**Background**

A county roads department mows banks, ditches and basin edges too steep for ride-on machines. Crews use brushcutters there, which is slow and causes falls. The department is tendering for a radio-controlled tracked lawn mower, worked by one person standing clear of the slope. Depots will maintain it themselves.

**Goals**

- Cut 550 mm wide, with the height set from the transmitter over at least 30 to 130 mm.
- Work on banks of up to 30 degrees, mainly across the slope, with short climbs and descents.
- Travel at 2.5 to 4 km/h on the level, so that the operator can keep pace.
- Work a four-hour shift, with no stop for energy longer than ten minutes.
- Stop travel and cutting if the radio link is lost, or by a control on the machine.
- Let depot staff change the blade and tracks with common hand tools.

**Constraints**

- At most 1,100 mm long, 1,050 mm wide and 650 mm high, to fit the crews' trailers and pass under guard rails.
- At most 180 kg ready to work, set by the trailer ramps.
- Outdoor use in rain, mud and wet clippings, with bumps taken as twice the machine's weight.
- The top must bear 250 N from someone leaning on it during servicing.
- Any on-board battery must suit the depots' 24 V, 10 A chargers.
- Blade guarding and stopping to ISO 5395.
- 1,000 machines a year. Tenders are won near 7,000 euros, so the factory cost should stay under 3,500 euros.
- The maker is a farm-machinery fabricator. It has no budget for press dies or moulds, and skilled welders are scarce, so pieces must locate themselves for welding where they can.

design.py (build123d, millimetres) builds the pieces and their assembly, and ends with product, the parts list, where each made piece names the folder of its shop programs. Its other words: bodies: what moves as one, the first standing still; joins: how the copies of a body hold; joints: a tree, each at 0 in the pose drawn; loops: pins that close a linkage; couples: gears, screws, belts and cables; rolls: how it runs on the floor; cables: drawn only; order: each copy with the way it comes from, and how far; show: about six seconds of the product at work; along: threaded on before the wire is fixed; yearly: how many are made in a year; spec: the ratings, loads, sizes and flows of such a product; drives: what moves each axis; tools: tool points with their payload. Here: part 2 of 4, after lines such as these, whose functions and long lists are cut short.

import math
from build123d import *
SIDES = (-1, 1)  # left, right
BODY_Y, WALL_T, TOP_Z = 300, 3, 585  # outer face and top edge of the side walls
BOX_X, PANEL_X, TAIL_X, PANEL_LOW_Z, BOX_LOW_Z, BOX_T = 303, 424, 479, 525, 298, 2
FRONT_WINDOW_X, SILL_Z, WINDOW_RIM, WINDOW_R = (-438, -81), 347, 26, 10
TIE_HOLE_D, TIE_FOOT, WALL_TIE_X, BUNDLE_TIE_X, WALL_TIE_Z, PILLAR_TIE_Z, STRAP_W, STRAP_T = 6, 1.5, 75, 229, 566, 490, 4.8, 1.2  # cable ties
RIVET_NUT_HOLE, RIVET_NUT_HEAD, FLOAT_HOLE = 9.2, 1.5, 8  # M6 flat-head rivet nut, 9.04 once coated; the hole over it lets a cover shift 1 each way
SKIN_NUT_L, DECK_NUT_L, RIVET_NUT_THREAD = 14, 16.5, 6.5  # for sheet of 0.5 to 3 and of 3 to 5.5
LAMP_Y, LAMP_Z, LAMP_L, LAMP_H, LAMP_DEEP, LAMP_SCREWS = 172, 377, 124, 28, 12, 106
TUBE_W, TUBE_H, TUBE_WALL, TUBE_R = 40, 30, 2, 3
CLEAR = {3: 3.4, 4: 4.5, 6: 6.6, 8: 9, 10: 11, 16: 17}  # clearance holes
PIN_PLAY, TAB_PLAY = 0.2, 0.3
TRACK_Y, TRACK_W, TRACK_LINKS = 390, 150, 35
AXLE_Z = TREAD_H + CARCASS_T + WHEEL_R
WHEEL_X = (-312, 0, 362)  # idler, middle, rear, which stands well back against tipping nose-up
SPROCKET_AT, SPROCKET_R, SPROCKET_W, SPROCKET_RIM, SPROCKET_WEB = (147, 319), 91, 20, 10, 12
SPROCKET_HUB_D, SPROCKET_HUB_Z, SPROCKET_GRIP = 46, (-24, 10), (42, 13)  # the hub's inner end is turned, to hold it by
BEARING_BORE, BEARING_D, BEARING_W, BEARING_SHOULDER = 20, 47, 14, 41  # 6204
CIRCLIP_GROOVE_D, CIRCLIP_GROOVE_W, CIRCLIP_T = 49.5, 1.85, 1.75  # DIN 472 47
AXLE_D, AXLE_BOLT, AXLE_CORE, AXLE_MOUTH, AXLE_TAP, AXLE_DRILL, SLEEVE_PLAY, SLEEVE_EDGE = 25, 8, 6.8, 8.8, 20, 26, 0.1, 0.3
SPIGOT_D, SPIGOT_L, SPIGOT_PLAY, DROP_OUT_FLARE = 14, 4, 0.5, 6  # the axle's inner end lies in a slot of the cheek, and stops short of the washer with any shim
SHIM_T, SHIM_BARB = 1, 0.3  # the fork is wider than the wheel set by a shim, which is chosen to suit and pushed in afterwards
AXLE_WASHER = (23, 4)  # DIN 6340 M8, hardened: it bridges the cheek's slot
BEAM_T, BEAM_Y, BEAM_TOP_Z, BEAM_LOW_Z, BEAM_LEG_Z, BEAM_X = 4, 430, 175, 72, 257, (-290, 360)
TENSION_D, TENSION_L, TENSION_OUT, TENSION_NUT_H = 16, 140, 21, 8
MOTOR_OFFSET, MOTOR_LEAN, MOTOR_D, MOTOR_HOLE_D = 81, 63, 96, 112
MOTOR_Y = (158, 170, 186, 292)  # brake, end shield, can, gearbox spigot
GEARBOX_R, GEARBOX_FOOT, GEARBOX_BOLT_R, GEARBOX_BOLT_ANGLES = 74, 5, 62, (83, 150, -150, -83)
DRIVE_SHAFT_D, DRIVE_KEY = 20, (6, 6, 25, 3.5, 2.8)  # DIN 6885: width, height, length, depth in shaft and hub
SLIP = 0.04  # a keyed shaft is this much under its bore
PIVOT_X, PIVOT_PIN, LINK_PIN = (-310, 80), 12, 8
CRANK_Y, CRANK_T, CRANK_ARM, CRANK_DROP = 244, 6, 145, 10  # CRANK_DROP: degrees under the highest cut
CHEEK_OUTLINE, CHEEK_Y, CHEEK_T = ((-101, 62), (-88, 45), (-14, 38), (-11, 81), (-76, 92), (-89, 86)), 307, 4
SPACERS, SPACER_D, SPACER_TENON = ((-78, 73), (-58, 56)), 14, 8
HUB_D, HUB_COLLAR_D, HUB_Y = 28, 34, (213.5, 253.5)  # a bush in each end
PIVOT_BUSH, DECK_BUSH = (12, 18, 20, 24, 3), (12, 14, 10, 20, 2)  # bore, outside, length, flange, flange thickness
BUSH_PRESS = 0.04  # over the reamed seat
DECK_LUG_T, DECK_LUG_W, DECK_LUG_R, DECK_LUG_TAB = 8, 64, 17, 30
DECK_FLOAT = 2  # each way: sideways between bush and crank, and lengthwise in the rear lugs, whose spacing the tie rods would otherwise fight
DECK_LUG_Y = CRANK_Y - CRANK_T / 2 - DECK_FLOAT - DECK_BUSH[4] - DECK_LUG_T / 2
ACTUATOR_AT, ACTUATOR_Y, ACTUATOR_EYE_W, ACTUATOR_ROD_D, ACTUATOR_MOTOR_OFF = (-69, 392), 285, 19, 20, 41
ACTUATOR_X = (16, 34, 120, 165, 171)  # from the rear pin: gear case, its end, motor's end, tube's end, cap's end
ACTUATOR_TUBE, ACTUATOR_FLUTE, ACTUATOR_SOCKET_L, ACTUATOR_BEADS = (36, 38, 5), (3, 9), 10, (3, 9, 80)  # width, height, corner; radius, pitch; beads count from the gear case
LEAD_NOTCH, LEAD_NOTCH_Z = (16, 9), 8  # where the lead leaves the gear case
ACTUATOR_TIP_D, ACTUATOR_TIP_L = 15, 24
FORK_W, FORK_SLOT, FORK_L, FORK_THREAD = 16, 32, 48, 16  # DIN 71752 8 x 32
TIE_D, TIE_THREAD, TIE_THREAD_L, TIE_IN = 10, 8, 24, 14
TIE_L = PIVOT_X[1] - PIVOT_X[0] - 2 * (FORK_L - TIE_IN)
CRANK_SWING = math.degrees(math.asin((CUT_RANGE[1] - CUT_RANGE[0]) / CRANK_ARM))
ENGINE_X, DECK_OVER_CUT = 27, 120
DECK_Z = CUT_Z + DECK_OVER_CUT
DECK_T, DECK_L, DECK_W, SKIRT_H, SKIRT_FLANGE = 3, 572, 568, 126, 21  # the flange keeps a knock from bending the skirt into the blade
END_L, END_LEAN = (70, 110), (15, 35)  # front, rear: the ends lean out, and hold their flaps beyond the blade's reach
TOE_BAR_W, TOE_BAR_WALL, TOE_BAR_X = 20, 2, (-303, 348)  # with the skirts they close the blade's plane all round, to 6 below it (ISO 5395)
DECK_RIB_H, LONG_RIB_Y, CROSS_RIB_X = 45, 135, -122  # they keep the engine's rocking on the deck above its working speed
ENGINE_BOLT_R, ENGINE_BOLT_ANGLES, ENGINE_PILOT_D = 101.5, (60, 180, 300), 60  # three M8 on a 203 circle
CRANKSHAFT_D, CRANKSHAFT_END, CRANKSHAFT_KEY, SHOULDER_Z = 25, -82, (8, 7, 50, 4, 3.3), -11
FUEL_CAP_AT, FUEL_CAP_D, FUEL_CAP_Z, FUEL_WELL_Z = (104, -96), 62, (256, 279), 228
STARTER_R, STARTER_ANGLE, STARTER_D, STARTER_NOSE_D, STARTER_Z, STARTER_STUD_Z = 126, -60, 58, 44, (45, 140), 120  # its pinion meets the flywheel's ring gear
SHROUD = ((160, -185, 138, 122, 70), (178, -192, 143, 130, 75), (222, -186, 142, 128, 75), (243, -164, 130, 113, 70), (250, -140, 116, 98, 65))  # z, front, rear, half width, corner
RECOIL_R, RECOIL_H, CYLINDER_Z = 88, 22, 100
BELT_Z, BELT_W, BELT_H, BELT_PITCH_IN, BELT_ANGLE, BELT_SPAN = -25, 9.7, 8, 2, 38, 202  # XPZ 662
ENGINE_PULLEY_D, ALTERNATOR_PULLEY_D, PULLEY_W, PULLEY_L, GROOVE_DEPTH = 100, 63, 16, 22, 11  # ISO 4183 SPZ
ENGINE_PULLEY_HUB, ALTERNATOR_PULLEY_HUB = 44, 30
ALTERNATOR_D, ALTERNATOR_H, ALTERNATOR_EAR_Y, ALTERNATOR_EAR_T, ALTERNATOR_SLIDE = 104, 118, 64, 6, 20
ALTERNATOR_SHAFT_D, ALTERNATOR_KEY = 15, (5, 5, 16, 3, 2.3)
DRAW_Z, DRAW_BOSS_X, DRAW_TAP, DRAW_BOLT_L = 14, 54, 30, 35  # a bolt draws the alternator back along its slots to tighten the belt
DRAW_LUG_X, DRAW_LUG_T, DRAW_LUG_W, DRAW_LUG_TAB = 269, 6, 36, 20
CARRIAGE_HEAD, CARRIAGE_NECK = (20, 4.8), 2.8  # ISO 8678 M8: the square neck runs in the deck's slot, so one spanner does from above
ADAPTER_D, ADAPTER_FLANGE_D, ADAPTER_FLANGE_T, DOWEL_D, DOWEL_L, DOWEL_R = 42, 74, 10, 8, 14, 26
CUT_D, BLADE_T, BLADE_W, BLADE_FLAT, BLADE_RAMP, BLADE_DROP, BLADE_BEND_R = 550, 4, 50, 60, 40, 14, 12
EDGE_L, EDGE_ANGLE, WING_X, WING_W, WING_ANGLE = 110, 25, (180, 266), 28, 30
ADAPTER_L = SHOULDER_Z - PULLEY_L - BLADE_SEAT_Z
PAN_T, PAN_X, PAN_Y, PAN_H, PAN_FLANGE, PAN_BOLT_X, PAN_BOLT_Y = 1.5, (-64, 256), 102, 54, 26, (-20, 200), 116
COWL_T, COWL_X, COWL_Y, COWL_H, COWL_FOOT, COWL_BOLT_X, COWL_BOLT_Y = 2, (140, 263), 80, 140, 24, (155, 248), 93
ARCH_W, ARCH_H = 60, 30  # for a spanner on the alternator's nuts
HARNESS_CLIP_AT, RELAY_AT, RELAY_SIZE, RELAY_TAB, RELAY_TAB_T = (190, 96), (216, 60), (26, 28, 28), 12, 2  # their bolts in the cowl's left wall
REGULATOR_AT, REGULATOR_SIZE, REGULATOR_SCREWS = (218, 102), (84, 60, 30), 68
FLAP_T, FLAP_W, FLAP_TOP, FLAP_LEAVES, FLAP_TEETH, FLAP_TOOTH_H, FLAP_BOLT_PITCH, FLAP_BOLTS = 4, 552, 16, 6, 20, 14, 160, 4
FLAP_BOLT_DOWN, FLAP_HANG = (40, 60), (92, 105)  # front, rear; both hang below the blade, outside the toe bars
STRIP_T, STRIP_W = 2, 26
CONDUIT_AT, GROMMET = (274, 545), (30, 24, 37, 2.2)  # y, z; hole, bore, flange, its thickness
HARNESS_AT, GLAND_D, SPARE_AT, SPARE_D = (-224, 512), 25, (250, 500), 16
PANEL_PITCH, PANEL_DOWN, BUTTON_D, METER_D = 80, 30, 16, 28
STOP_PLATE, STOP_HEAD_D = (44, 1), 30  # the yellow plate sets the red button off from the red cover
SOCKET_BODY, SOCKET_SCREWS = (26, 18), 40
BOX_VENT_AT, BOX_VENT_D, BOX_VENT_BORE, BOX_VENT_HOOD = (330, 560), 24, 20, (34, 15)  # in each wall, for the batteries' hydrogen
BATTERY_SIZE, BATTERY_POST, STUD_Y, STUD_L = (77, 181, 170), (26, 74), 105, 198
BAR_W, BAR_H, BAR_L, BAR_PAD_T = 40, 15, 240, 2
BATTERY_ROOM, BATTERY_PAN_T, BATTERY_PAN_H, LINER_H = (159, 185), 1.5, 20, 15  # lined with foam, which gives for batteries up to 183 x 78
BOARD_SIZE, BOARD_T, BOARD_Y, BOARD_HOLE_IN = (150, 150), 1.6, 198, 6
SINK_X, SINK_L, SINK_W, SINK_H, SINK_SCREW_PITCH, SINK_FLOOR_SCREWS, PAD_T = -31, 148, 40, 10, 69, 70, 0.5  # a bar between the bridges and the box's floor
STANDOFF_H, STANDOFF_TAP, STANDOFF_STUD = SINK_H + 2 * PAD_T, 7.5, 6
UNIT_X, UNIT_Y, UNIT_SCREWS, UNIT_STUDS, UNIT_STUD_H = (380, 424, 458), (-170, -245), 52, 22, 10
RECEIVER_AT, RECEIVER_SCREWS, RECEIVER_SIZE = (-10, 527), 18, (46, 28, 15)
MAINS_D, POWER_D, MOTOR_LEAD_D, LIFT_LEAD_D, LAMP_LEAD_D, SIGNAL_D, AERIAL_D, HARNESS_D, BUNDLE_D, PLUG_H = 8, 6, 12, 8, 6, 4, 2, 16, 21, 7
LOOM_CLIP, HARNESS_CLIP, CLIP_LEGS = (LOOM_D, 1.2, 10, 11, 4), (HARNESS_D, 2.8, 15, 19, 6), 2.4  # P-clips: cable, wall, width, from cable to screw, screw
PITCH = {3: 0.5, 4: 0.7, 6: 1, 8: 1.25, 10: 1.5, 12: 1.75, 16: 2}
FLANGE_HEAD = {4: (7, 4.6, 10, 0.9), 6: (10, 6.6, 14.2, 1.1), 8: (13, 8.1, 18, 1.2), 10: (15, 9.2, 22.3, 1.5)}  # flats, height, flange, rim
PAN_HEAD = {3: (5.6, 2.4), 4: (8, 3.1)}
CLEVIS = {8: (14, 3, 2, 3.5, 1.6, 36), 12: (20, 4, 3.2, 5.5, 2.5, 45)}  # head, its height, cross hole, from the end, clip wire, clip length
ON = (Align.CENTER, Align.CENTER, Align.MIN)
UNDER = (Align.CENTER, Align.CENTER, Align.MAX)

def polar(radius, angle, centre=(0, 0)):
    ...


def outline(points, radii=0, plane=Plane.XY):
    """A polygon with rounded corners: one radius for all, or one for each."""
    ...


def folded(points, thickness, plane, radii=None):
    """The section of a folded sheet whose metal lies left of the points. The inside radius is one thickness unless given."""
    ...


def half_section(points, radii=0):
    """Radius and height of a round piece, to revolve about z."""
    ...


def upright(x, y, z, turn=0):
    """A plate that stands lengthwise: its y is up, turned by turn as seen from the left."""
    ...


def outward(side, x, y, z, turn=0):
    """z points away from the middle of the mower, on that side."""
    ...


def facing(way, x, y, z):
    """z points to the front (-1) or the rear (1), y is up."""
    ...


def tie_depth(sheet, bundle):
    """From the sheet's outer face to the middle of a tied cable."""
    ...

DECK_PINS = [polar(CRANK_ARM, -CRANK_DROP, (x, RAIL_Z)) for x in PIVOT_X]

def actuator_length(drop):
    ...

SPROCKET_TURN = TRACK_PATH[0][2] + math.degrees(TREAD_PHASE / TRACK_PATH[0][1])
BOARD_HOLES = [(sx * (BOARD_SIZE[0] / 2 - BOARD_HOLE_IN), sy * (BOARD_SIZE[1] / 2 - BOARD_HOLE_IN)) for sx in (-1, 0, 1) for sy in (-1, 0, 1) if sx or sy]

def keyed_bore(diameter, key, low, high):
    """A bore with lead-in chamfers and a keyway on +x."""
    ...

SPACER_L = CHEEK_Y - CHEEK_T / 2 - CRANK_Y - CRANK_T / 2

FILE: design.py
SPACER_END = ((SPACER_D / 2, 0), (SPACER_TENON / 2, 0), (SPACER_TENON / 2, CHEEK_T - 0.5), (SPACER_TENON / 2 - 0.5, CHEEK_T), (0, CHEEK_T))


def make_crank_spacer():
    with BuildPart() as spacer:
        revolve(half_section([*[(r, SPACER_L + z) for r, z in SPACER_END], *[(r, -z) for r, z in SPACER_END[::-1]]]), Axis.Z)
    return spacer.part


HUB_L, HUB_COLLAR_Z = HUB_Y[1] - HUB_Y[0], CRANK_Y + CRANK_T / 2 - HUB_Y[0]


def make_crank_hub():
    with BuildPart() as hub:
        Cylinder(HUB_D / 2, HUB_COLLAR_Z, align=ON)
        with Locations((0, 0, HUB_COLLAR_Z)):
            Cylinder(HUB_COLLAR_D / 2, HUB_L - HUB_COLLAR_Z, align=ON)
        Hole(PIVOT_BUSH[1] / 2)
        ends = hub.edges().filter_by(GeomType.CIRCLE).group_by(Axis.Z)
        chamfer(ends[0] + ends[-1], 0.5)
    return hub.part


TIE_END = ((TIE_THREAD / 2 - 0.8, 0), (TIE_THREAD / 2, 0.8), (TIE_THREAD / 2, TIE_THREAD_L), (TIE_D / 2, TIE_THREAD_L + 1))


def make_tie_rod():
    with BuildPart() as rod:
        revolve(half_section([(0, 0), *TIE_END, *[(r, TIE_L - z) for r, z in TIE_END[::-1]], (0, TIE_L)]), Axis.Z)
    return rod.part


def lug_outline(foot, width, top, top_width, corner, tab):
    """A lug that stands on the deck at y = foot, with a tab that stops just inside the sheet."""
    half = [(tab / 2, foot - DECK_T + 0.5), (tab / 2, foot), (width / 2, foot), (top_width / 2, top)]
    return outline(half + [(-x, y) for x, y in half[::-1]], (0, 0, 0, corner, corner, 0, 0, 0))


DECK_LUG_SIZES = (DECK_Z - DECK_PINS[0][1], DECK_LUG_W, DECK_LUG_R, 2 * DECK_LUG_R - 4, 14, DECK_LUG_TAB)


def make_deck_lug():
    """The pin is at the origin."""
    with BuildPart() as lug:
        with BuildSketch():
            add(lug_outline(*DECK_LUG_SIZES))
            Circle(DECK_BUSH[1] / 2, mode=Mode.SUBTRACT)
        extrude(amount=DECK_LUG_T / 2, both=True)
    return lug.part


def make_rear_deck_lug():
    """The pin is at the origin, in the middle of its slot."""
    with BuildPart() as lug:
        with BuildSketch():
            add(lug_outline(*DECK_LUG_SIZES))
            SlotCenterToCenter(2 * DECK_FLOAT, PIVOT_PIN + 2 * PIN_PLAY, mode=Mode.SUBTRACT)
        extrude(amount=DECK_LUG_T / 2, both=True)
    return lug.part


# ---------------------------------------------------------------- deck

ENGINE_BOLTS = [polar(ENGINE_BOLT_R, angle) for angle in ENGINE_BOLT_ANGLES]
PAN_BOLTS = [(x, side * PAN_BOLT_Y) for x in PAN_BOLT_X for side in SIDES]
COWL_BOLTS = [(x, side * COWL_BOLT_Y) for x in COWL_BOLT_X for side in SIDES]
FLAP_BOLT_Y = [(k - (FLAP_BOLTS - 1) / 2) * FLAP_BOLT_PITCH for k in range(FLAP_BOLTS)]
DECK_ENDS = [facing(way, way * DECK_L / 2, 0, 0) * Rot(-lean, 0, 0) for way, lean in zip(SIDES, END_LEAN)]
FLAP_SEATS = [end * Pos(0, -down) for end, down in zip(DECK_ENDS, FLAP_BOLT_DOWN)]


def deck_end(end, depth, inside=0):
    """The point that far under the deck's top, and that far inside the outer face of its front (0) or rear (1) end."""
    lean = math.radians(END_LEAN[end])
    return SIDES[end] * (DECK_L / 2 + depth * math.tan(lean) - inside / math.cos(lean)), -depth


def make_deck():
    """The crankshaft is at the origin, the top face on z = 0. The ends are welded to the skirts in all four corners."""
    x, y, root = DECK_L / 2, DECK_W / 2, 2 * DECK_T + 2
    bar_top, notch = SKIRT_H - TOE_BAR_W, (TOE_BAR_X[0] + TOE_BAR_W / 2, TOE_BAR_X[1] - TOE_BAR_W / 2)
    front, rear = [[deck_end(end, root), deck_end(end, bar_top), (notch[end], -bar_top), (notch[end], root - SKIRT_H)] for end in (0, 1)]
    hems = [polar(length, way * lean - 90, (way * x, 0)) for way, length, lean in zip(SIDES, END_L, END_LEAN)]
    with BuildPart() as deck:
        extrude(folded([(y, -root), (y, 0), (0, 0)], DECK_T, Plane.YZ), amount=x - root, both=True)
        extrude(outline(front + rear[::-1], plane=Plane.XZ.offset(-y)), amount=DECK_T)
        extrude(folded([(y + SKIRT_FLANGE, DECK_T - SKIRT_H), (y, DECK_T - SKIRT_H), (y, root - SKIRT_H)], DECK_T, Plane.YZ.offset(notch[0])), amount=notch[1] - notch[0])
        mirror(about=Plane.XZ)
        extrude(folded([hems[1], (x, 0), (-x, 0), hems[0]], DECK_T, Plane.XZ), amount=y - root, both=True)
        for end, length in zip(DECK_ENDS, END_L):
            with Locations(end * Pos(0, -(length + root) / 2)):
                Box(2 * (y - DECK_T - 0.5), length - root, DECK_T, align=UNDER)
        with BuildSketch():
            Circle(ENGINE_PILOT_D / 2 + 0.25)
            with Locations(*ENGINE_BOLTS):
                Circle(CLEAR[8] / 2)
            with Locations(*PAN_BOLTS, *COWL_BOLTS):
                Circle(RIVET_NUT_HOLE / 2)
            with Locations(*[(at - ENGINE_X, side * DECK_LUG_Y) for at, _ in DECK_PINS for side in SIDES]):
                Rectangle(DECK_LUG_TAB + TAB_PLAY, DECK_LUG_T + TAB_PLAY)
            with Locations((DRAW_LUG_X, 0)):
                Rectangle(DRAW_LUG_T + TAB_PLAY, DRAW_LUG_TAB + TAB_PLAY)
            with Locations((BELT_SPAN, 0)):
                SlotCenterToCenter(ALTERNATOR_SLIDE, 37)
                with GridLocations(0, 2 * ALTERNATOR_EAR_Y, 1, 2):
                    RectangleRounded(ALTERNATOR_SLIDE + CLEAR[8], CLEAR[8], 1)
        extrude(amount=-DECK_T, mode=Mode.SUBTRACT)
        with Locations(*[seat * Pos(at, 0) for seat in FLAP_SEATS for at in FLAP_BOLT_Y]):
            Hole(CLEAR[6] / 2, DECK_T)
    return deck.part


def make_toe_bar():
    with BuildPart() as bar:
        with BuildSketch(Plane.XZ):
            RectangleRounded(TOE_BAR_W, TOE_BAR_W, TUBE_R)
            RectangleRounded(TOE_BAR_W - 2 * TOE_BAR_WALL, TOE_BAR_W - 2 * TOE_BAR_WALL, TUBE_R - TOE_BAR_WALL, mode=Mode.SUBTRACT)
        extrude(amount=DECK_W / 2, both=True)
    return bar.part


def make_rib(ends, crossings, slotted_from):
    """A rib under the deck, whose top face is y = 0. ends: the upper and lower corner of each end. Two ribs halve into each other where they cross."""
    (front_top, front_low), (rear_top, rear_low) = ends
    with BuildPart() as rib:
        with BuildSketch():
            add(outline([front_top, front_low, rear_low, rear_top], (2 * DECK_T, 0, 0, 2 * DECK_T)))
            with Locations(*[(at, -slotted_from) for at in crossings]):
                Rectangle(DECK_T + TAB_PLAY, DECK_RIB_H + TAB_PLAY, mode=Mode.SUBTRACT)
        extrude(amount=DECK_T / 2, both=True)
    return rib.part


RIB_DEPTHS = (DECK_T, DECK_T + DECK_RIB_H)


def make_long_rib():
    return make_rib([[deck_end(end, depth, DECK_T + TAB_PLAY) for depth in RIB_DEPTHS] for end in (0, 1)], [CROSS_RIB_X], RIB_DEPTHS[1])


def make_cross_rib():
    return make_rib([[(side * (DECK_W / 2 - DECK_T - TAB_PLAY), -depth) for depth in RIB_DEPTHS] for side in SIDES], [side * LONG_RIB_Y for side in SIDES], RIB_DEPTHS[0])


def make_draw_lug():
    """The bolt is at the origin."""
    with BuildPart() as lug:
        with BuildSketch():
            add(lug_outline(-DRAW_Z, DRAW_LUG_W, DRAW_Z, 2 * DRAW_Z, 8, DRAW_LUG_TAB))
            Circle(CLEAR[8] / 2, mode=Mode.SUBTRACT)
        extrude(amount=DRAW_LUG_T / 2, both=True)
    return lug.part


def make_belt_pan():
    """The flanges' top face lies on z = 0."""
    (front, rear), root, brim = PAN_X, 2 * PAN_T + 0.5, PAN_Y + PAN_FLANGE
    section = [(-brim, -PAN_T), (-PAN_Y, -PAN_T), (-PAN_Y, -PAN_H), (PAN_Y, -PAN_H), (PAN_Y, -PAN_T), (brim, -PAN_T)]
    with BuildPart() as pan:
        extrude(folded(section, PAN_T, Plane.YZ.offset(front + root)), amount=rear - front - 2 * root)
        extrude(folded([(front, -9), (front, -PAN_H), (rear, -PAN_H), (rear, -9)], PAN_T, Plane.XZ), amount=PAN_Y - root, both=True)
        Hole(ADAPTER_D / 2 + 3)
        with Locations(*PAN_BOLTS):
            Hole(FLOAT_HOLE / 2)
    return pan.part


def make_alternator_cowl():
    """The feet stand on z = 0."""
    foot, side = COWL_Y + COWL_FOOT, COWL_Y - COWL_T
    section = [(-foot, 0), (-side, 0), (-side, COWL_H - COWL_T), (side, COWL_H - COWL_T), (side, 0), (foot, 0)]
    with BuildPart() as cowl:
        extrude(folded(section, COWL_T, Plane.YZ.offset(COWL_X[0])), amount=COWL_X[1] - COWL_X[0])
        with Locations(*COWL_BOLTS):
            Hole(FLOAT_HOLE / 2, COWL_T)
        with BuildSketch(Plane.XZ.offset(-COWL_Y)):
            with Locations(REGULATOR_AT):
                with GridLocations(REGULATOR_SCREWS, 0, 2, 1):
                    Circle(CLEAR[4] / 2)
        extrude(amount=COWL_T, mode=Mode.SUBTRACT)
        with BuildSketch(Plane.XZ.offset(COWL_Y)):
            with Locations(HARNESS_CLIP_AT, RELAY_AT):
                Circle(CLEAR[6] / 2)
        extrude(amount=-COWL_T, mode=Mode.SUBTRACT)
        with BuildSketch(Plane.XZ):
            with Locations((BELT_SPAN, 0)):
                RectangleRounded(ARCH_W, 2 * ARCH_H, 8)
        extrude(amount=foot, both=True, mode=Mode.SUBTRACT)
    return cowl.part


def flap_edge(toothed):
    """Corners of a flap; y = 0 is the line of its bolts."""
    top, low = FLAP_TOP, -FLAP_HANG[toothed]
    if toothed:
        hem = [(FLAP_W * (k / (2 * FLAP_TEETH) - 0.5), low + (0 if k % 2 else FLAP_TOOTH_H)) for k in range(2 * FLAP_TEETH + 1)]
    else:
        slits = [FLAP_W * (k / FLAP_LEAVES - 0.5) for k in range(1, FLAP_LEAVES)]
        hem = [(-FLAP_W / 2, low), *[p for x in slits for p in ((x - 2.5, low), (x - 2.5, -18), (x + 2.5, -18), (x + 2.5, low))], (FLAP_W / 2, low)]
    return [*hem, (FLAP_W / 2, top), (-FLAP_W / 2, top)]


def make_flap(toothed):
    with BuildPart() as flap:
        extrude(outline(flap_edge(toothed)), amount=FLAP_T)
        with Locations(*[(x, 0) for x in FLAP_BOLT_Y]):
            Hole(CLEAR[6] / 2)
    return flap.part


def make_front_flap():
    return make_flap(False)


def make_rear_flap():
    return make_flap(True)


def make_flap_strip():
    with BuildPart() as strip:
        with BuildSketch():
            RectangleRounded(FLAP_W, STRIP_W, 4)
            with Locations(*[(x, 0) for x in FLAP_BOLT_Y]):
                Circle(CLEAR[6] / 2, mode=Mode.SUBTRACT)
        extrude(amount=STRIP_T)
    return strip.part


def groove_floor(pitch_d):
    """Half its width: the groove of a small pulley is steeper."""
    return BELT_W / 2 - GROOVE_DEPTH * math.tan(math.radians((BELT_ANGLE if pitch_d > 80 else 34) / 2))


def make_pulley(pitch_d, hub_d, bore, key):
    """An SPZ groove; z = 0 is the rim's lower face."""
    rim, mid, floor = pitch_d / 2 + BELT_PITCH_IN, PULLEY_W / 2, groove_floor(pitch_d)
    groove = [(rim, mid - BELT_W / 2), (rim - GROOVE_DEPTH, mid - floor), (rim - GROOVE_DEPTH, mid + floor), (rim, mid + BELT_W / 2)]
    profile = [(0, 0), (rim - 0.5, 0), (rim, 0.5), *groove, (rim, PULLEY_W - 0.5), (rim - 0.5, PULLEY_W), (hub_d / 2, PULLEY_W), (hub_d / 2, PULLEY_L - 0.5), (hub_d / 2 - 0.5, PULLEY_L), (0, PULLEY_L)]
    with BuildPart() as pulley:
        revolve(half_section(profile), Axis.Z)
        add(keyed_bore(bore, key, 0, PULLEY_L), mode=Mode.SUBTRACT)
    return pulley.part


def make_engine_pulley():
    return make_pulley(ENGINE_PULLEY_D, ENGINE_PULLEY_HUB, CRANKSHAFT_D, CRANKSHAFT_KEY)


def make_alternator_pulley():
    return make_pulley(ALTERNATOR_PULLEY_D, ALTERNATOR_PULLEY_HUB, ALTERNATOR_SHAFT_D, ALTERNATOR_KEY)


def make_blade_adapter():
    """The blade seats on z = 0."""
    flange, neck = ADAPTER_FLANGE_D / 2, ADAPTER_D / 2
    profile = [(0, 0), (flange - 0.5, 0), (flange, 0.5), (flange, ADAPTER_FLANGE_T - 0.5), (flange - 0.5, ADAPTER_FLANGE_T), (neck, ADAPTER_FLANGE_T), (neck, ADAPTER_L - 1), (neck - 1, ADAPTER_L), (0, ADAPTER_L)]
    with BuildPart() as adapter:
        revolve(half_section(profile), Axis.Z)
        add(keyed_bore(CRANKSHAFT_D, CRANKSHAFT_KEY, 0, ADAPTER_L), mode=Mode.SUBTRACT)
        with Locations(*[(0, side * DOWEL_R) for side in SIDES]):
            Hole(DOWEL_D / 2, ADAPTER_FLANGE_T)
    return adapter.part


BLADE_TIP = round(math.sqrt((CUT_D / 2) ** 2 - (BLADE_W / 2) ** 2))


def blade_blank():
    """The blade as cut and bent: the cutting plane is z = 0."""
    knee, root = BLADE_FLAT + BLADE_RAMP, BLADE_W / 2
    section = [(-BLADE_TIP, 0), (-knee, 0), (-BLADE_FLAT, BLADE_DROP), (BLADE_FLAT, BLADE_DROP), (knee, 0), (BLADE_TIP, 0)]
    wing = [(root, 0), (root + 7, 0), polar(WING_W, WING_ANGLE, (root + 7, 0))]
    with BuildPart() as blade:
        extrude(folded(section, BLADE_T, Plane.XZ, [BLADE_BEND_R] * 4), amount=root, both=True)
        for way in SIDES:
            extrude(folded(wing, BLADE_T, Plane((way * WING_X[0], 0, 0), x_dir=(0, way, 0), z_dir=(way, 0, 0)), [BLADE_BEND_R]), amount=WING_X[1] - WING_X[0])
        Hole(CLEAR[10] / 2)
        with GridLocations(2 * DOWEL_R, 0, 2, 1):
            Hole(DOWEL_D / 2 + 0.3)
    return blade.part


def make_blade():
    """It turns clockwise from above; the wings behind the edges lift the grass."""
    run = (BLADE_T + 1) / math.tan(math.radians(EDGE_ANGLE))
    bevel = [(-BLADE_W / 2, 0), (run - BLADE_W / 2, BLADE_T + 1), (-BLADE_W / 2, BLADE_T + 1)]
    with BuildPart() as blade:
        add(blade_blank())
        for way in SIDES:
            extrude(outline(bevel, plane=Plane((way * BLADE_TIP, 0, 0), x_dir=(0, way, 0), z_dir=(way, 0, 0))), amount=-EDGE_L, mode=Mode.SUBTRACT)
    return blade.part


# ---------------------------------------------------------------- rear box

def make_battery_pan():
    x, y = [room / 2 + BATTERY_PAN_T for room in BATTERY_ROOM]
    root = 2 * BATTERY_PAN_T + 0.5
    with BuildPart() as pan:
        for half, other, plane in ((x, y, Plane.XZ), (y, x, Plane.YZ)):
            extrude(folded([(-half, BATTERY_PAN_H), (-half, 0), (half, 0), (half, BATTERY_PAN_H)], BATTERY_PAN_T, plane), amount=other - root, both=True)
        with GridLocations(BATTERY_SIZE[0], BATTERY_SIZE[0], 2, 2):
            Hole(5)  # for plug welds
    return pan.part


def make_battery_bar():
    with BuildPart() as bar:
        extrude(folded([(-BAR_W / 2, BAR_H), (-BAR_W / 2, 0), (BAR_W / 2, 0), (BAR_W / 2, BAR_H)], BOX_T, Plane.XZ), amount=BAR_L / 2, both=True)
        with GridLocations(0, 2 * STUD_Y, 1, 2):
            Hole(CLEAR[6] / 2)
    return bar.part


SINK_HOLES = [(SINK_X, way * SINK_SCREW_PITCH) for way in (-1, 0, 1)]


def make_control_board():
    with BuildPart() as board:
        with BuildSketch():
            Rectangle(*BOARD_SIZE)
            with Locations(*BOARD_HOLES, *SINK_HOLES):
                Circle(1.6, mode=Mode.SUBTRACT)
        extrude(amount=BOARD_T)
    return board.part


def make_heat_sink():
    """The board lies over z = 0."""
    with BuildPart() as sink:
        Box(SINK_W, SINK_L, SINK_H, align=UNDER)
        with GridLocations(0, SINK_SCREW_PITCH, 1, 3):
            Hole(1.5)
        with GridLocations(0, SINK_FLOOR_SCREWS, 1, 2):
            Hole(2)
    return sink.part


# ---------------------------------------------------------------- bought units

def make_gearbox():  # its gears and bearings are left undrawn
    """The output shaft is the z axis, the wall's outer face z = 0, the motor on +x."""
    nose = TRACK_Y + SPROCKET_HUB_Z[0] - BODY_Y - 3
    with BuildPart() as case:
        revolve(half_section([(0, GEARBOX_FOOT), (GEARBOX_R, GEARBOX_FOOT), (GEARBOX_R, 32), (40, 38), (30, nose), (0, nose)], (0, 0, 6, 6, 3, 0)), Axis.Z)
        with Locations((MOTOR_OFFSET, 0, 0)):
            Cylinder(MOTOR_D / 2 + 2, 12, align=ON)
            Cylinder(MOTOR_D / 2, BODY_Y - MOTOR_Y[3], align=UNDER)
        with Locations((MOTOR_OFFSET, 0, 12)):
            with PolarLocations(MOTOR_D / 2 - 8, 2, start_angle=-45, angular_range=90, endpoint=True):
                Hole(3.5, 2)  # heads of the motor's through bolts
        with Locations(*[polar(GEARBOX_BOLT_R, angle) for angle in GEARBOX_BOLT_ANGLES]):
            Cylinder(10, GEARBOX_FOOT, align=ON)
            Cylinder(4, 22, align=ON, mode=Mode.SUBTRACT)
        with Locations((0, 0, 10)):
            Cylinder(12.55, nose, align=ON, mode=Mode.SUBTRACT)
    return case.part


def make_motor_can():
    with BuildPart() as can:
        Cylinder(MOTOR_D / 2, MOTOR_Y[3] - MOTOR_Y[2], align=ON)
    return can.part


def make_motor_shield():
    with BuildPart() as shield:
        Cylinder(MOTOR_D / 2, MOTOR_Y[2] - MOTOR_Y[1], align=ON)
        fillet(shield.edges().sort_by(Axis.Z)[0], 3)
    return shield.part


def make_motor_brake():
    with BuildPart() as brake:
        Cylinder(40, MOTOR_Y[1] - MOTOR_Y[0], align=ON)
        with Locations((28, 0, 0)):
            Cylinder(6, 46, align=UNDER)  # hand release
        fillet(brake.edges().filter_by(GeomType.CIRCLE).sort_by(Axis.Z)[0], 3)
    return brake.part


def key_seat(diameter, key, z):
    """The plane of a key's underside, on +x of a shaft."""
    return Plane((diameter / 2 - key[3], 0, z), x_dir=(0, 0, 1), z_dir=(1, 0, 0))


def make_keyed_shaft(steps, diameter, key, key_z):
    """steps: diameter, from, to."""
    with BuildPart() as shaft:
        for d, low, high in steps:
            with Locations((0, 0, low)):
                Cylinder(d / 2, high - low, align=ON)
        ends = shaft.edges().filter_by(GeomType.CIRCLE).group_by(Axis.Z)
        chamfer(ends[0] + ends[-1], 1)
        with BuildSketch(key_seat(diameter, key, key_z)):
            SlotOverall(key[2], key[0])
        extrude(amount=key[1], mode=Mode.SUBTRACT)
    return shaft.part


DRIVE_KEY_Z, CRANKSHAFT_KEY_Z, ALTERNATOR_KEY_Z = -8, -40, -21


def make_drive_shaft():
    """The sprocket's middle plane is z = 0."""
    low, high = SPROCKET_HUB_Z
    return make_keyed_shaft(((25, BODY_Y + 10 - TRACK_Y, low), (DRIVE_SHAFT_D - SLIP, low, high - 2), (12, high - 2, high + 21)), DRIVE_SHAFT_D, DRIVE_KEY, DRIVE_KEY_Z)


def make_crankshaft():
    with BuildPart() as shaft:
        add(make_keyed_shaft(((30, SHOULDER_Z, 120), (CRANKSHAFT_D - SLIP, CRANKSHAFT_END, SHOULDER_Z)), CRANKSHAFT_D, CRANKSHAFT_KEY, CRANKSHAFT_KEY_Z))
        with Locations((0, 0, CRANKSHAFT_END)):
            Cylinder(5, 30, align=ON, mode=Mode.SUBTRACT)
    return shaft.part


def make_alternator_rotor():
    low = SHOULDER_Z - PULLEY_L
    return make_keyed_shaft(((20, SHOULDER_Z, 90), (ALTERNATOR_SHAFT_D - SLIP, low + 1, SHOULDER_Z), (10, low - 12, low + 1)), ALTERNATOR_SHAFT_D, ALTERNATOR_KEY, ALTERNATOR_KEY_Z)


def make_key(key):
    with BuildPart() as bar:
        with BuildSketch():
            SlotOverall(key[2], key[0])
        extrude(amount=key[1])
    return bar.part

def make_crankcase():  # its inside is left undrawn
    """The mounting face is z = 0; the cylinder points forward."""
    with BuildPart() as case:
        revolve(half_section([(0, -8), (ENGINE_PILOT_D / 2, -8), (ENGINE_PILOT_D / 2, 0), (86, 0), (86, 14), (80, 20), (92, 55), (97, 55), (97, 65), (92, 65), (88, 140), (104, 146), (104, SHROUD[0][0]), (0, SHROUD[0][0])]), Axis.Z)
        with BuildSketch():
            with PolarLocations(ENGINE_BOLT_R - 20, 3, start_angle=ENGINE_BOLT_ANGLES[0]):
                SlotCenterToCenter(40, 24)
        extrude(amount=24)
        with BuildSketch(Plane.YZ.offset(-70)):
            with Locations((0, CYLINDER_Z)):
                RectangleRounded(86, 86, 24)
        extrude(amount=-140)
        with BuildSketch(*[Plane.YZ.offset(-109 - 9 * fin) for fin in range(8)]):
            with Locations((0, CYLINDER_Z)):
                RectangleRounded(116, 112, 18)
        extrude(amount=-3)
        with BuildSketch(Plane.YZ.offset(-210)):
            with Locations((0, CYLINDER_Z)):
                RectangleRounded(84, 84, 16)
        extrude(amount=-26, taper=12)  # rocker cover
        with Locations(upright(-192, 0, CYLINDER_Z + 10)):
            Cylinder(12, 2 * 110)  # inlet and exhaust
        with Locations(upright(-192, -84, CYLINDER_Z - 2)):
            Box(40, 62, 44)  # carburettor
        with Locations((0, 92, 30)):
            Cylinder(15, 100, align=ON)  # oil filler
        with Locations(*ENGINE_BOLTS):
            Cylinder(4, 22, align=ON, mode=Mode.SUBTRACT)
        with Locations((0, 0, 120)):
            Cylinder(15.05, 130, align=UNDER, mode=Mode.SUBTRACT)
    return case.part


def make_engine_shroud():
    """Fan cowl and fuel tank."""
    with BuildPart() as shroud:
        for z, front, rear, half, corner in SHROUD:
            with BuildSketch(Plane.XY.offset(z)):
                with Locations(((front + rear) / 2, 0)):
                    RectangleRounded(rear - front, 2 * half, corner)
        loft()
        with Locations((*FUEL_CAP_AT, FUEL_WELL_Z)):
            Cylinder(FUEL_CAP_D / 2 + 5, 40, align=ON, mode=Mode.SUBTRACT)
        with Locations((*FUEL_CAP_AT, FUEL_CAP_Z[0])):
            Cylinder(22, FUEL_CAP_Z[0] - FUEL_WELL_Z + 20, align=UNDER)  # filler neck
    return shroud.part


def make_recoil_starter():
    with BuildPart() as starter:
        Cone(RECOIL_R + 4, RECOIL_R - 4, RECOIL_H, align=ON)
        fillet(starter.edges().sort_by(Axis.Z)[-1], 6)
        with Locations((0, 0, RECOIL_H)):
            Cylinder(32, 2, align=ON)
        with BuildSketch(Plane.XY.offset(RECOIL_H)):
            with Locations(*[place for place in HexLocations(6, 17, 15).local_locations if 39 < place.position.length < 74]):
                RegularPolygon(4.5, 6, major_radius=False)
        extrude(amount=-5, mode=Mode.SUBTRACT)
        with Locations(Rot(0, 0, 18) * Pos(RECOIL_R + 4, 0, 12)):
            Box(24, 20, 16)
            with Locations(Pos(16, 0, 2) * Rot(90, 0, 0)):
                Cylinder(9, 56)  # grip
    return starter.part


def make_starter_motor():
    (low, high), r, nose = STARTER_Z, STARTER_D / 2, STARTER_NOSE_D / 2
    with BuildPart() as starter:
        revolve(half_section([(0, low), (r, low), (r, high), (nose, high), (nose, SHROUD[0][0]), (0, SHROUD[0][0])], (0, 5, 3, 0, 0, 0)), Axis.Z)
        with Locations(facing(1, r, 0, STARTER_STUD_Z)):
            Cylinder(3, 2 * UNIT_STUD_H)
    return starter.part


def make_fuel_cap():
    height = FUEL_CAP_Z[1] - FUEL_CAP_Z[0]
    with BuildPart() as cap:
        Cylinder(FUEL_CAP_D / 2, height, align=ON)
        chamfer(cap.edges().sort_by(Axis.Z)[-1], 2)
        with PolarLocations(FUEL_CAP_D / 2 + 1, 12):
            Cylinder(2.5, height, align=ON, mode=Mode.SUBTRACT)
        with Locations((0, 0, height)):
            Hole(4, 1)
    return cap.part


def make_air_cleaner():
    with BuildPart() as box:
        with Locations((-150, -165, 136)):
            Box(176, 60, 132)
        fillet(box.edges(), 16)
        with Locations((-150, -165, 168)):
            Box(180, 64, 5)  # rim of the lid
        with Locations(upright(-192, -110, CYLINDER_Z + 10)):
            Cylinder(20, 27, align=ON)
    return box.part


def make_silencer():
    with BuildPart() as box:
        with Locations((-160, 145, 100)):
            Box(150, 70, 112)
        fillet(box.edges(), 12)
        with Locations(upright(-160, 180, 100)):
            with GridLocations(0, 16, 1, 5):
                Box(100, 6, 4, mode=Mode.SUBTRACT)  # slots of the heat guard
    return box.part


def make_alternator():
    with BuildPart() as case:
        Cylinder(ALTERNATOR_D / 2, ALTERNATOR_H, align=ON)
        fillet(case.edges().sort_by(Axis.Z)[-1], 10)
        with Locations((0, 0, 30), (0, 0, 85)):
            with PolarLocations(ALTERNATOR_D / 2, 12):
                Box(6, 9, 24, mode=Mode.SUBTRACT)
        with BuildSketch():
            SlotCenterToCenter(2 * ALTERNATOR_EAR_Y, 22, rotation=90)
        extrude(amount=ALTERNATOR_EAR_T)
        Cylinder(18, 8, align=UNDER)
        with Locations(facing(1, DRAW_BOSS_X, 0, DRAW_Z)):
            Cylinder(9, DRAW_TAP, align=UNDER)
            Hole(4, DRAW_TAP)
        with GridLocations(0, 2 * ALTERNATOR_EAR_Y, 1, 2):
            Hole(CLEAR[8] / 2)
        with Locations((0, 0, 90)):
            Cylinder(10.05, 100, align=UNDER, mode=Mode.SUBTRACT)
    return case.part


def make_regulator():
    length, height, deep = REGULATOR_SIZE
    with BuildPart() as case:
        with BuildSketch():
            RectangleRounded(length, height, 8)
        extrude(amount=deep)
        with Locations((0, 0, deep)):
            with GridLocations(0, 9, 1, 5):
                Box(length, 5, 20, mode=Mode.SUBTRACT)
        with GridLocations(REGULATOR_SCREWS, 0, 2, 1):
            Cylinder(2, 12, align=ON, mode=Mode.SUBTRACT)
    return case.part


def make_ignition_relay():
    """The hole of its bracket is at the origin; its blades point to -x."""
    with BuildPart() as relay:
        with BuildSketch():
            RectangleRounded(2 * RELAY_TAB + 4, 16, 3)
            Circle(CLEAR[6] / 2, mode=Mode.SUBTRACT)
        extrude(amount=RELAY_TAB_T)
        with Locations((-RELAY_TAB - RELAY_SIZE[0] / 2, 0)):
            Box(*RELAY_SIZE, align=ON)
        with Locations(facing(-1, -RELAY_TAB - RELAY_SIZE[0], 0, RELAY_SIZE[2] / 2)):
            with GridLocations(16, 16, 2, 2):
                Box(6.3, 0.8, 10, align=ON)
    return relay.part


def make_belt():  # its cogs are left undrawn
    big, small = ENGINE_PULLEY_D / 2, ALTERNATOR_PULLEY_D / 2
    off = math.degrees(math.acos((big - small) / BELT_SPAN))
    low = BELT_W / 2 - BELT_H * math.tan(math.radians(BELT_ANGLE / 2))
    section = [(BELT_PITCH_IN, -BELT_W / 2), (BELT_PITCH_IN, BELT_W / 2), (BELT_PITCH_IN - BELT_H, low), (BELT_PITCH_IN - BELT_H, -low)]
    far = (BELT_SPAN, 0)
    with BuildPart() as belt:
        with BuildLine() as pitch_line:
            Line(polar(big, off), polar(small, off, far))
            ThreePointArc(polar(small, off, far), polar(small, 0, far), polar(small, -off, far))
            Line(polar(small, -off, far), polar(big, -off))
            ThreePointArc(polar(big, -off), polar(big, 180), polar(big, off))
        sweep(outline(section, plane=Plane((*polar(big, off), 0), x_dir=(*polar(1, off), 0), z_dir=(*polar(1, off - 90), 0))), path=pitch_line.wire())
    return belt.part


def along_actuator(distance):
    """A section through the actuator, that far from its rear pin: x across, y up, z forward."""
    return Plane((-distance, 0, 0), x_dir=(0, 0, 1), z_dir=(-1, 0, 0))


def make_actuator_case():
    """The rear pin is the z axis; the rod points to -x and the motor lies above it."""
    with BuildPart() as case:
        with BuildSketch(along_actuator(ACTUATOR_X[0])):
            add(outline([(-20, -20), (20, -20), (20, ACTUATOR_MOTOR_OFF + 20), (-20, ACTUATOR_MOTOR_OFF + 20)], (5, 5, 19, 19)))
        extrude(amount=ACTUATOR_X[1] - ACTUATOR_X[0])
        with BuildSketch(along_actuator(ACTUATOR_X[1])):
            RectangleRounded(*ACTUATOR_TUBE)
        extrude(amount=ACTUATOR_SOCKET_L)
        with Locations((-ACTUATOR_X[0], ACTUATOR_MOTOR_OFF, LEAD_NOTCH_Z - SIGNAL_D)):
            Box(*LEAD_NOTCH, 20, align=(Align.MAX, Align.CENTER, Align.MIN), mode=Mode.SUBTRACT)
        with BuildSketch():
            Circle(10)
            Rectangle(ACTUATOR_X[0], 20, align=(Align.MAX, Align.CENTER))
            Circle((LINK_PIN + PIN_PLAY) / 2, mode=Mode.SUBTRACT)
        extrude(amount=ACTUATOR_EYE_W / 2, both=True)
    return case.part


def make_actuator_tube():
    start = ACTUATOR_X[1] + ACTUATOR_SOCKET_L
    with BuildPart() as tube:
        with BuildSketch(along_actuator(start)):
            RectangleRounded(*ACTUATOR_TUBE)
            with GridLocations(ACTUATOR_TUBE[0] + ACTUATOR_FLUTE[0] / 2, ACTUATOR_FLUTE[1], 2, 3):
                Circle(ACTUATOR_FLUTE[0], mode=Mode.SUBTRACT)
            Circle(ACTUATOR_ROD_D / 2 + 0.1, mode=Mode.SUBTRACT)
        extrude(amount=ACTUATOR_X[3] - start)
    return tube.part


def make_actuator_cap():
    with BuildPart() as cap:
        with BuildSketch(along_actuator(ACTUATOR_X[3])):
            RectangleRounded(*ACTUATOR_TUBE)
            Circle(ACTUATOR_ROD_D / 2 + 0.1, mode=Mode.SUBTRACT)
        extrude(amount=ACTUATOR_X[4] - ACTUATOR_X[3])
    return cap.part


def make_actuator_motor():
    with BuildPart() as motor:
        with BuildSketch(along_actuator(ACTUATOR_X[1])):
            with Locations((0, ACTUATOR_MOTOR_OFF)):
                Circle(19)
        extrude(amount=ACTUATOR_X[2] - ACTUATOR_X[1])
        fillet(motor.edges().sort_by(Axis.X)[0], 3)
        with Locations(*[Location(along_actuator(ACTUATOR_X[1] + bead)) * Pos(0, ACTUATOR_MOTOR_OFF) for bead in ACTUATOR_BEADS]):
            Torus(19, 0.8, mode=Mode.SUBTRACT)
        with Locations(Location(along_actuator(ACTUATOR_X[2])) * Pos(0, ACTUATOR_MOTOR_OFF)):
            Cylinder(6, 3, align=ON)
    return motor.part


def make_actuator_rod():
    """The front pin is the z axis."""
    with BuildPart() as rod:
        with BuildSketch(along_actuator(10)):
            Circle(ACTUATOR_TIP_D / 2)
        extrude(amount=-ACTUATOR_TIP_L)
        with BuildSketch(along_actuator(10 - ACTUATOR_TIP_L)):
            Circle(ACTUATOR_ROD_D / 2)
        extrude(amount=ACTUATOR_X[1] + ACTUATOR_SOCKET_L + ACTUATOR_TIP_L - actuator_length(CRANK_SWING) - 8)
        chamfer(rod.edges().sort_by(Axis.X)[0], 1)
        Hole((LINK_PIN + PIN_PLAY) / 2)
    return rod.part


def make_fork():
    """The pin is the z axis, the thread points to +x."""
    with BuildPart() as fork:
        with BuildSketch():
            add(outline([(-10, -FORK_W / 2), (FORK_SLOT + 5, -FORK_W / 2), (FORK_SLOT + 5, FORK_W / 2), (-10, FORK_W / 2)], (5, 0, 0, 5)))
        extrude(amount=FORK_W / 2, both=True)
        with Locations(facing(1, FORK_L, 0, 0)):
            Cylinder(7, FORK_THREAD, align=UNDER)
            Hole(TIE_THREAD / 2, FORK_THREAD + 1)
        Box(2 * FORK_SLOT, 2 * FORK_W, FORK_W / 2, mode=Mode.SUBTRACT)
        Hole((LINK_PIN + 0.1) / 2)
    return fork.part


def make_lamp_body():
    with BuildPart() as body:
        with BuildSketch():
            RectangleRounded(LAMP_L, LAMP_H, 9)
        extrude(amount=LAMP_DEEP)
        chamfer(body.edges().group_by(Axis.Z)[-1], 2)
        with Locations((0, 0, LAMP_DEEP)):
            with GridLocations(LAMP_SCREWS, 0, 2, 1):
                CounterBoreHole(CLEAR[4] / 2, 4.5, 3)
    return body.part


def make_lamp_lens():
    with BuildPart() as lens:
        with BuildSketch():
            RectangleRounded(LAMP_SCREWS - 14, LAMP_H - 9, 4)
        extrude(amount=2)
        with GridLocations(14.5, 0, 6, 1):
            Cone(6.5, 4, 4, align=ON)
    return lens.part


def make_panel_device(barrel, bezel, height, deep):
    """A round device with a threaded barrel; the panel's face is z = 0."""
    with BuildPart() as device:
        Cylinder(bezel / 2, height, align=ON)
        chamfer(device.edges().sort_by(Axis.Z)[-1], 0.8)
        with BuildSketch(Plane.XY.offset(height)):
            Circle(bezel / 2 - 2.5)
            Circle(bezel / 2 - 3.2, mode=Mode.SUBTRACT)
        extrude(amount=-1, mode=Mode.SUBTRACT)
        Cylinder(barrel / 2, deep, align=UNDER)
        with Locations((0, 0, -deep)):
            with GridLocations(0, barrel / 2, 1, 2):
                Box(2.8, 0.6, 7, align=UNDER)
    return device.part


def make_stop_button():
    """A mushroom head on a panel device; the yellow plate's face is z = 0."""
    with BuildPart() as device:
        add(make_panel_device(BUTTON_D, 19, 2.5, 26 + STOP_PLATE[1]))
        with Locations((0, 0, 1)):
            Cylinder(8, 11, align=ON)
        with Locations((0, 0, 11)):
            Cylinder(STOP_HEAD_D / 2, 11, align=ON)
        chamfer(device.edges().sort_by(Axis.Z)[-1], 3)
    return device.part


def make_charge_socket():
    with BuildPart() as socket:
        half = [(SOCKET_BODY[1] / 2 + 3, SOCKET_BODY[0] / 2 + 3), (0, SOCKET_SCREWS / 2 + 8), (-SOCKET_BODY[1] / 2 - 3, SOCKET_BODY[0] / 2 + 3)]
        extrude(outline(half + [(-x, -y) for x, y in half], (2, 5, 2) * 2), amount=3)
        with BuildSketch(Plane.XY.offset(3)):
            RectangleRounded(SOCKET_BODY[1] + 6, SOCKET_BODY[0] + 4, 3)
        extrude(amount=5, taper=10)  # flap
        with BuildSketch():
            RectangleRounded(*SOCKET_BODY[::-1], 2)
        extrude(amount=-22)
        with GridLocations(0, SOCKET_SCREWS, 1, 2):
            Hole(CLEAR[3] / 2)
    return socket.part


def make_battery():
    with BuildPart() as battery:
        Box(*BATTERY_SIZE, align=ON)
        fillet(battery.edges(), 3)
        with Locations(*[(BATTERY_POST[0], side * BATTERY_POST[1], BATTERY_SIZE[2]) for side in SIDES]):
            Cylinder(7, 6, align=ON)
    return battery.part


def make_floor_unit(width, height):
    """A contactor, solenoid, breaker or fuse holder on a foot with two M4 inserts, its two studs on top."""
    with BuildPart() as unit:
        Box(width, UNIT_SCREWS + 12, 8, align=ON)
        Box(width, UNIT_SCREWS - 10, height, align=ON)
        fillet(unit.edges().filter_by(Axis.Z), 3)
        with GridLocations(0, UNIT_STUDS, 1, 2):
            Cylinder(3, height + UNIT_STUD_H, align=ON)
        with GridLocations(0, UNIT_SCREWS, 1, 2):
            Hole(2)
    return unit.part


def make_receiver():
    with BuildPart() as receiver:
        Box(*RECEIVER_SIZE, align=ON)
        fillet(receiver.edges().filter_by(Axis.Z), 3)
        with GridLocations(RECEIVER_SCREWS, 0, 2, 1):
            Hole(CLEAR[3] / 2)
    return receiver.part


def make_terminal_boot():
    with BuildPart() as boot:
        revolve(half_section([(6.9, 0), (9, 0), (9, 8), (MAINS_D / 2, 9), (MAINS_D / 2, 6), (6.9, 6)]), Axis.Z)
    return boot.part


def make_inline_plug(size):
    """Plug and socket, mated: they part the leads when hood or cover comes off."""
    with BuildPart() as plug_body:
        Box(*size)
        fillet(plug_body.edges().filter_by(Axis.X), 4)
    return plug_body.part


def make_pan_liner():  # foam tape 3 thick, as the batteries squeeze it
    with BuildPart() as liner:
        with BuildSketch():
            RectangleRounded(*BATTERY_ROOM, 5)
            RectangleRounded(2 * BATTERY_SIZE[0], BATTERY_SIZE[1], 3, mode=Mode.SUBTRACT)
        extrude(amount=LINER_H)
    return liner.part


def make_bar_pad():
    with BuildPart() as pad:
        Box(BAR_W - 10, BATTERY_SIZE[1] - 11, BAR_PAD_T, align=UNDER)
    return pad.part


def make_thermal_pad():
    with BuildPart() as pad:
        Box(SINK_W, SINK_L, PAD_T, align=ON)
        with GridLocations(0, SINK_SCREW_PITCH, 1, 3):
            Hole(CLEAR[3] / 2)
        with GridLocations(0, SINK_FLOOR_SCREWS, 1, 2):
            Hole(CLEAR[4] / 2)
    return pad.part


# ---------------------------------------------------------------- standard parts

def make_flange_head(d, height):
    flats, _, flange, rim = FLANGE_HEAD[d]
    with BuildPart() as head:
        with BuildSketch():
            RegularPolygon(flats / 2, 6, major_radius=False)
        extrude(amount=height)
        revolve(half_section([(0, 0), (flange / 2, 0), (flange / 2, rim), (0.45 * flats, rim + 0.25 * (flange - flats)), (0, rim + 0.25 * (flange - flats))]), Axis.Z)
    return head.part


def make_flange_bolt(d, length):
    with BuildPart() as bolt:
        add(make_flange_head(d, FLANGE_HEAD[d][1]))
        Cylinder(d / 2, length, align=UNDER)
        chamfer(bolt.edges().sort_by(Axis.Z)[0], 0.6 * PITCH[d])
    return bolt.part


def make_washer_bolt(d, length):
    """A hexagon bolt with its washer, whose underside is z = 0."""
    with BuildPart() as bolt:
        with BuildSketch():
            RegularPolygon(FLANGE_HEAD[d][0] / 2, 6, major_radius=False)
        extrude(amount=AXLE_WASHER[1] + 5.3)
        Cylinder(AXLE_WASHER[0] / 2, AXLE_WASHER[1], align=ON)
        Cylinder(d / 2, length - AXLE_WASHER[1], align=UNDER)
        chamfer(bolt.edges().sort_by(Axis.Z)[0], 0.6 * PITCH[d])
    return bolt.part


def make_carriage_bolt(d, length):
    across, height = CARRIAGE_HEAD
    with BuildPart() as bolt:
        revolve(half_section([(0, -length), (d / 2 - 0.8, -length), (d / 2, 0.8 - length), (d / 2, 0), (across / 2, 0), (across / 4, height), (0, height)], (0, 0, 0, 0, 0, 2 * height, 0)), Axis.Z)
        Box(d + 0.2, d + 0.2, CARRIAGE_NECK, align=UNDER)
    return bolt.part


def make_flange_nut(d):
    with BuildPart() as nut:
        add(make_flange_head(d, d))
        Hole(d / 2)
    return nut.part


def make_nut(d, flats, height, collar=0):
    with BuildPart() as nut:
        with BuildSketch():
            RegularPolygon(flats / 2, 6, major_radius=False)
        extrude(amount=height)
        if collar:
            Cylinder(0.46 * flats, height + collar, align=ON)
        Hole(d / 2)
    return nut.part


def make_pan_screw(d, length):
    across, height = PAN_HEAD[d]
    with BuildPart() as screw:
        revolve(half_section([(0, -length), (d / 2, -length), (d / 2, 0), (across / 2, 0), (across / 2, height), (0, height)], (0, 0, 0, 0, height / 2, 0)), Axis.Z)
        with Locations((0, 0, height)):
            Box(d, d / 4, height, mode=Mode.SUBTRACT)
            Box(d / 4, d, height, mode=Mode.SUBTRACT)
    return screw.part


def make_ring(bore, outside, height):
    with BuildPart() as ring:
        Cylinder(outside / 2, height, align=ON)
        Hole(bore / 2)
    return ring.part


def make_axle_shim():
    """It snaps over the axle's spigot: its mouth is at +y, a grip at -y."""
    with BuildPart() as shim:
        with BuildSketch():
            Circle(AXLE_D / 2)
            Rectangle(10, AXLE_D, align=(Align.CENTER, Align.MAX))
            Circle(SPIGOT_D / 2 + 0.05, mode=Mode.SUBTRACT)
            mouth = [(SPIGOT_D / 2 - SHIM_BARB, 0), (SPIGOT_D / 2 - SHIM_BARB, 4), (SPIGOT_D / 2 + 2, AXLE_D / 2)]
            add(outline(mouth + [(-x, y) for x, y in mouth[::-1]]), mode=Mode.SUBTRACT)
        extrude(amount=SHIM_T / 2, both=True)
    return shim.part


def make_standoff():
    with BuildPart() as standoff:
        with BuildSketch():
            RegularPolygon(5.5 / 2, 6, major_radius=False)
        extrude(amount=STANDOFF_H)
        Cylinder(1.5, STANDOFF_STUD, align=UNDER)
        with Locations((0, 0, STANDOFF_H)):
            Hole(1.5, STANDOFF_TAP)
    return standoff.part


def make_p_clip(size):
    """Drawn closed: its legs lie on z = 0 with the screw at the origin, and the cable runs along x on the +y side."""
    cable, wall, width, reach, screw = size
    with BuildPart() as clip:
        with BuildSketch(Plane.YZ):
            with Locations((-width / 2, 0)):
                Rectangle(reach + width / 2, CLIP_LEGS, align=(Align.MIN, Align.MIN))
            with Locations((reach, cable / 2 + wall)):
                Circle(cable / 2 + wall)
                Circle(cable / 2, mode=Mode.SUBTRACT)
        extrude(amount=width / 2, both=True)
        Hole(CLEAR[screw] / 2)
    return clip.part


def make_box_vent():
    """The wall's outer face is z = 0; the hood's mouth is at +y, which points down."""
    r, (width, deep) = BOX_VENT_D / 2, BOX_VENT_HOOD
    with BuildPart() as vent:
        Box(width, width, deep, align=ON)
        with Locations((0, 4, 2)):
            Box(width - 4, width + 4, deep - 4, align=ON, mode=Mode.SUBTRACT)
        revolve(half_section([(0, 1), (r, 1), (r, -8), (0, -8)]), Axis.Z)
        with Locations((0, 0, 3)):
            Cylinder(BOX_VENT_BORE / 2, 12, align=UNDER, mode=Mode.SUBTRACT)
    return vent.part


def make_hole_plug():
    """The sheet's face is z = 0."""
    r = SPARE_D / 2
    with BuildPart() as blank:
        revolve(half_section([(0, 1.5), (r + 2, 1.2), (r + 2, 0), (r, 0), (r, -BOX_T), (r + 0.5, -BOX_T), (r - 0.5, -9), (r - 1.5, -9), (r - 1.5, 0), (0, 0)]), Axis.Z)
        with Locations((0, 0, -1)):
            with PolarLocations(r, 6):
                Box(r, 1.8, 9, align=UNDER, mode=Mode.SUBTRACT)
    return blank.part


def make_rod(d, length):
    with BuildPart() as rod:
        Cylinder(d / 2, length, align=UNDER)
        chamfer(rod.edges().filter_by(GeomType.CIRCLE), d / 16)
    return rod.part


def make_dowel():  # a spring pin as fitted; free, it is 0.5 larger
    with BuildPart() as dowel:
        Cylinder(DOWEL_D / 2, DOWEL_L, align=ON)
        chamfer(dowel.edges().filter_by(GeomType.CIRCLE), DOWEL_D / 10)
        Hole(DOWEL_D / 2 - 1.5)
        Box(DOWEL_D, 0.4, DOWEL_L, align=(Align.MIN, Align.CENTER, Align.MIN), mode=Mode.SUBTRACT)
    return dowel.part


def make_cable_tie(sheet, bundle, hang=0):
    """A push-mount tie: its arrowhead stands on the sheet's outer face, z = 0, and the cable runs along x, hanging so far toward +y."""
    stem = TIE_HOLE_D / 2 - 0.1
    with BuildPart() as tie:
        revolve(half_section([(0, 4), (1.5, 4), (stem + 0.5, 0), (stem, 0), (stem, -sheet), (6, -sheet), (6, -sheet - TIE_FOOT), (0, -sheet - TIE_FOOT)]), Axis.Z)
        with BuildSketch(Plane.YZ):
            if hang:
                with Locations((hang / 2, -sheet - TIE_FOOT)):
                    Rectangle(hang, STRAP_T)
            with Locations((hang, -tie_depth(sheet, bundle))):
                Circle(bundle / 2 + 0.4 + STRAP_T)
                Circle(bundle / 2 + 0.4, mode=Mode.SUBTRACT)
        extrude(amount=STRAP_W / 2, both=True)
    return tie.part


PILLAR_TIE_X = (FRONT_WINDOW_X[1], -51.7)  # the pillar's edges
PILLAR_MID_X = sum(PILLAR_TIE_X) / 2


def make_pillar_tie():
    """A strap round the window pillar and the conduit behind it; the wall's outer face is y = 0."""
    half, deep = (PILLAR_TIE_X[1] - PILLAR_TIE_X[0]) / 2, WALL_T + LIFT_LEAD_D + 1.5
    loop = outline([(-half, 0), (half, 0), (half, WALL_T), (4, deep), (-4, deep), (-half, WALL_T)])
    with BuildPart() as tie:
        with BuildSketch():
            add(loop)
            offset(amount=STRAP_T)
            add(loop, mode=Mode.SUBTRACT)
        extrude(amount=STRAP_W / 2, both=True)
        with Locations((0, deep + 2.5, 0)):
            Box(6, 4.5, STRAP_W + 2.5)  # head
    return tie.part


def make_rivet_nut(length):  # swelled into its hole, without the collar that setting folds up
    neck = RIVET_NUT_THREAD - length
    with BuildPart() as nut:
        revolve(half_section([(3.6, RIVET_NUT_HEAD), (3.6, neck), (3, neck), (3, -length), (RIVET_NUT_HOLE / 2, -length), (RIVET_NUT_HOLE / 2, 0), (6.5, 0), (6.5, RIVET_NUT_HEAD)]), Axis.Z)
    return nut.part


def make_bush(size):
    """The flange's underside is z = 0."""
    bore, outside, length, flange, thick = size
    with BuildPart() as bush:
        Cylinder(flange / 2, thick, align=ON)
        Cylinder((outside + BUSH_PRESS) / 2, length - thick, align=UNDER)
        chamfer(bush.edges().sort_by(Axis.Z)[0], 0.4)
        Hole(bore / 2 + 0.03)
    return bush.part


def make_clevis_pin(d, length):
    head, height, hole, end = CLEVIS[d][:4]
    with BuildPart() as pin:
        Cylinder(head / 2, height, align=ON)
        Cylinder(d / 2, length, align=UNDER)
        rims = pin.edges().filter_by(GeomType.CIRCLE).sort_by(Axis.Z)
        chamfer([rims[0], rims[-1]], d / 8)
        with Locations(facing(1, 0, 0, end - length)):
            Hole(hole / 2)
    return pin.part


def make_r_clip(d):
    """The pin is the z axis, the straight leg lies on x and the loop is at -x."""
    wire, length = CLEVIS[d][4:]
    grip, loop, bend, y = (d + wire) / 2 + 0.05, 2.4 * wire, 2 * wire, 3.2 * wire
    x = math.sqrt((grip + bend) ** 2 - y ** 2)
    back = -x - math.sqrt((bend + loop) ** 2 - (y - loop) ** 2)
    f, g, tip = loop / (loop + bend), grip / (grip + bend), length + back - loop - wire / 2
    with BuildPart() as clip:
        with BuildLine() as path:
            Line((tip, 0), (back, 0))
            eye = TangentArc((back, 0), (back + f * (-x - back), loop + f * (y - loop)), tangent=(-1, 0))
            neck = TangentArc(eye @ 1, (-g * x, g * y), tangent=eye % 1)
            hump = TangentArc(neck @ 1, (g * x, g * y), tangent=neck % 1)
            TangentArc(hump @ 1, (x + 0.77 * bend, y - 0.64 * bend), tangent=hump % 1)
        with BuildSketch(Plane((tip, 0, 0), z_dir=(-1, 0, 0))):
            Circle(wire / 2)
        sweep(path=path.line)
    return clip.part


def make_circlip():
    with BuildPart() as ring:
        with BuildSketch():
            Circle(CIRCLIP_GROOVE_D / 2)
            with Locations((0, -0.8)):
                Circle(CIRCLIP_GROOVE_D / 2 - 3.6, mode=Mode.SUBTRACT)
            Rectangle(7.3, CIRCLIP_GROOVE_D, align=(Align.CENTER, Align.MAX), mode=Mode.SUBTRACT)
        extrude(amount=CIRCLIP_T)
    return ring.part


def make_grommet():
    hole, bore, flange, lip = GROMMET
    with BuildPart() as grommet:
        revolve(half_section([(bore / 2, lip), (bore / 2, -BOX_T - lip), (flange / 2, -BOX_T - lip), (flange / 2, -BOX_T), (hole / 2, -BOX_T), (hole / 2, 0), (flange / 2, 0), (flange / 2, lip)],
                             (0.4, 0.4, 0.9, 0.9, 0, 0, 0.9, 0.9)), Axis.Z)
    return grommet.part


def make_gland():
    """Body, seal and dome nut as tightened; the sheet's face is z = 0."""
    with BuildPart() as gland:
        revolve(half_section([(0, -9), (GLAND_D / 2, -9), (GLAND_D / 2, 0), (13, 0), (13, 30), (0, 30)], (0, 0, 0, 0, 4, 0)), Axis.Z)
        with BuildSketch(Plane.XY, Plane.XY.offset(13)):
            RegularPolygon(15, 6, major_radius=False)
        extrude(amount=7)
        Hole(HARNESS_D / 2)
    return gland.part


# ---------------------------------------------------------------- places of the copies, left before right

WHEELS = [outward(side, x, TRACK_Y, AXLE_Z) for side in SIDES for x in WHEEL_X]
BEARINGS = [wheel * Pos(0, 0, z) for wheel in WHEELS for z in (-BEARING_W, 0)]
SHOES = [outward(side, WHEEL_X[0], BEAM_Y, AXLE_Z) for side in SIDES]
TENSION_Y = BEAM_Y + TENSION_OUT
SPROCKETS = [outward(side, SPROCKET_AT[0], TRACK_Y, SPROCKET_AT[1], SPROCKET_TURN) for side in SIDES]
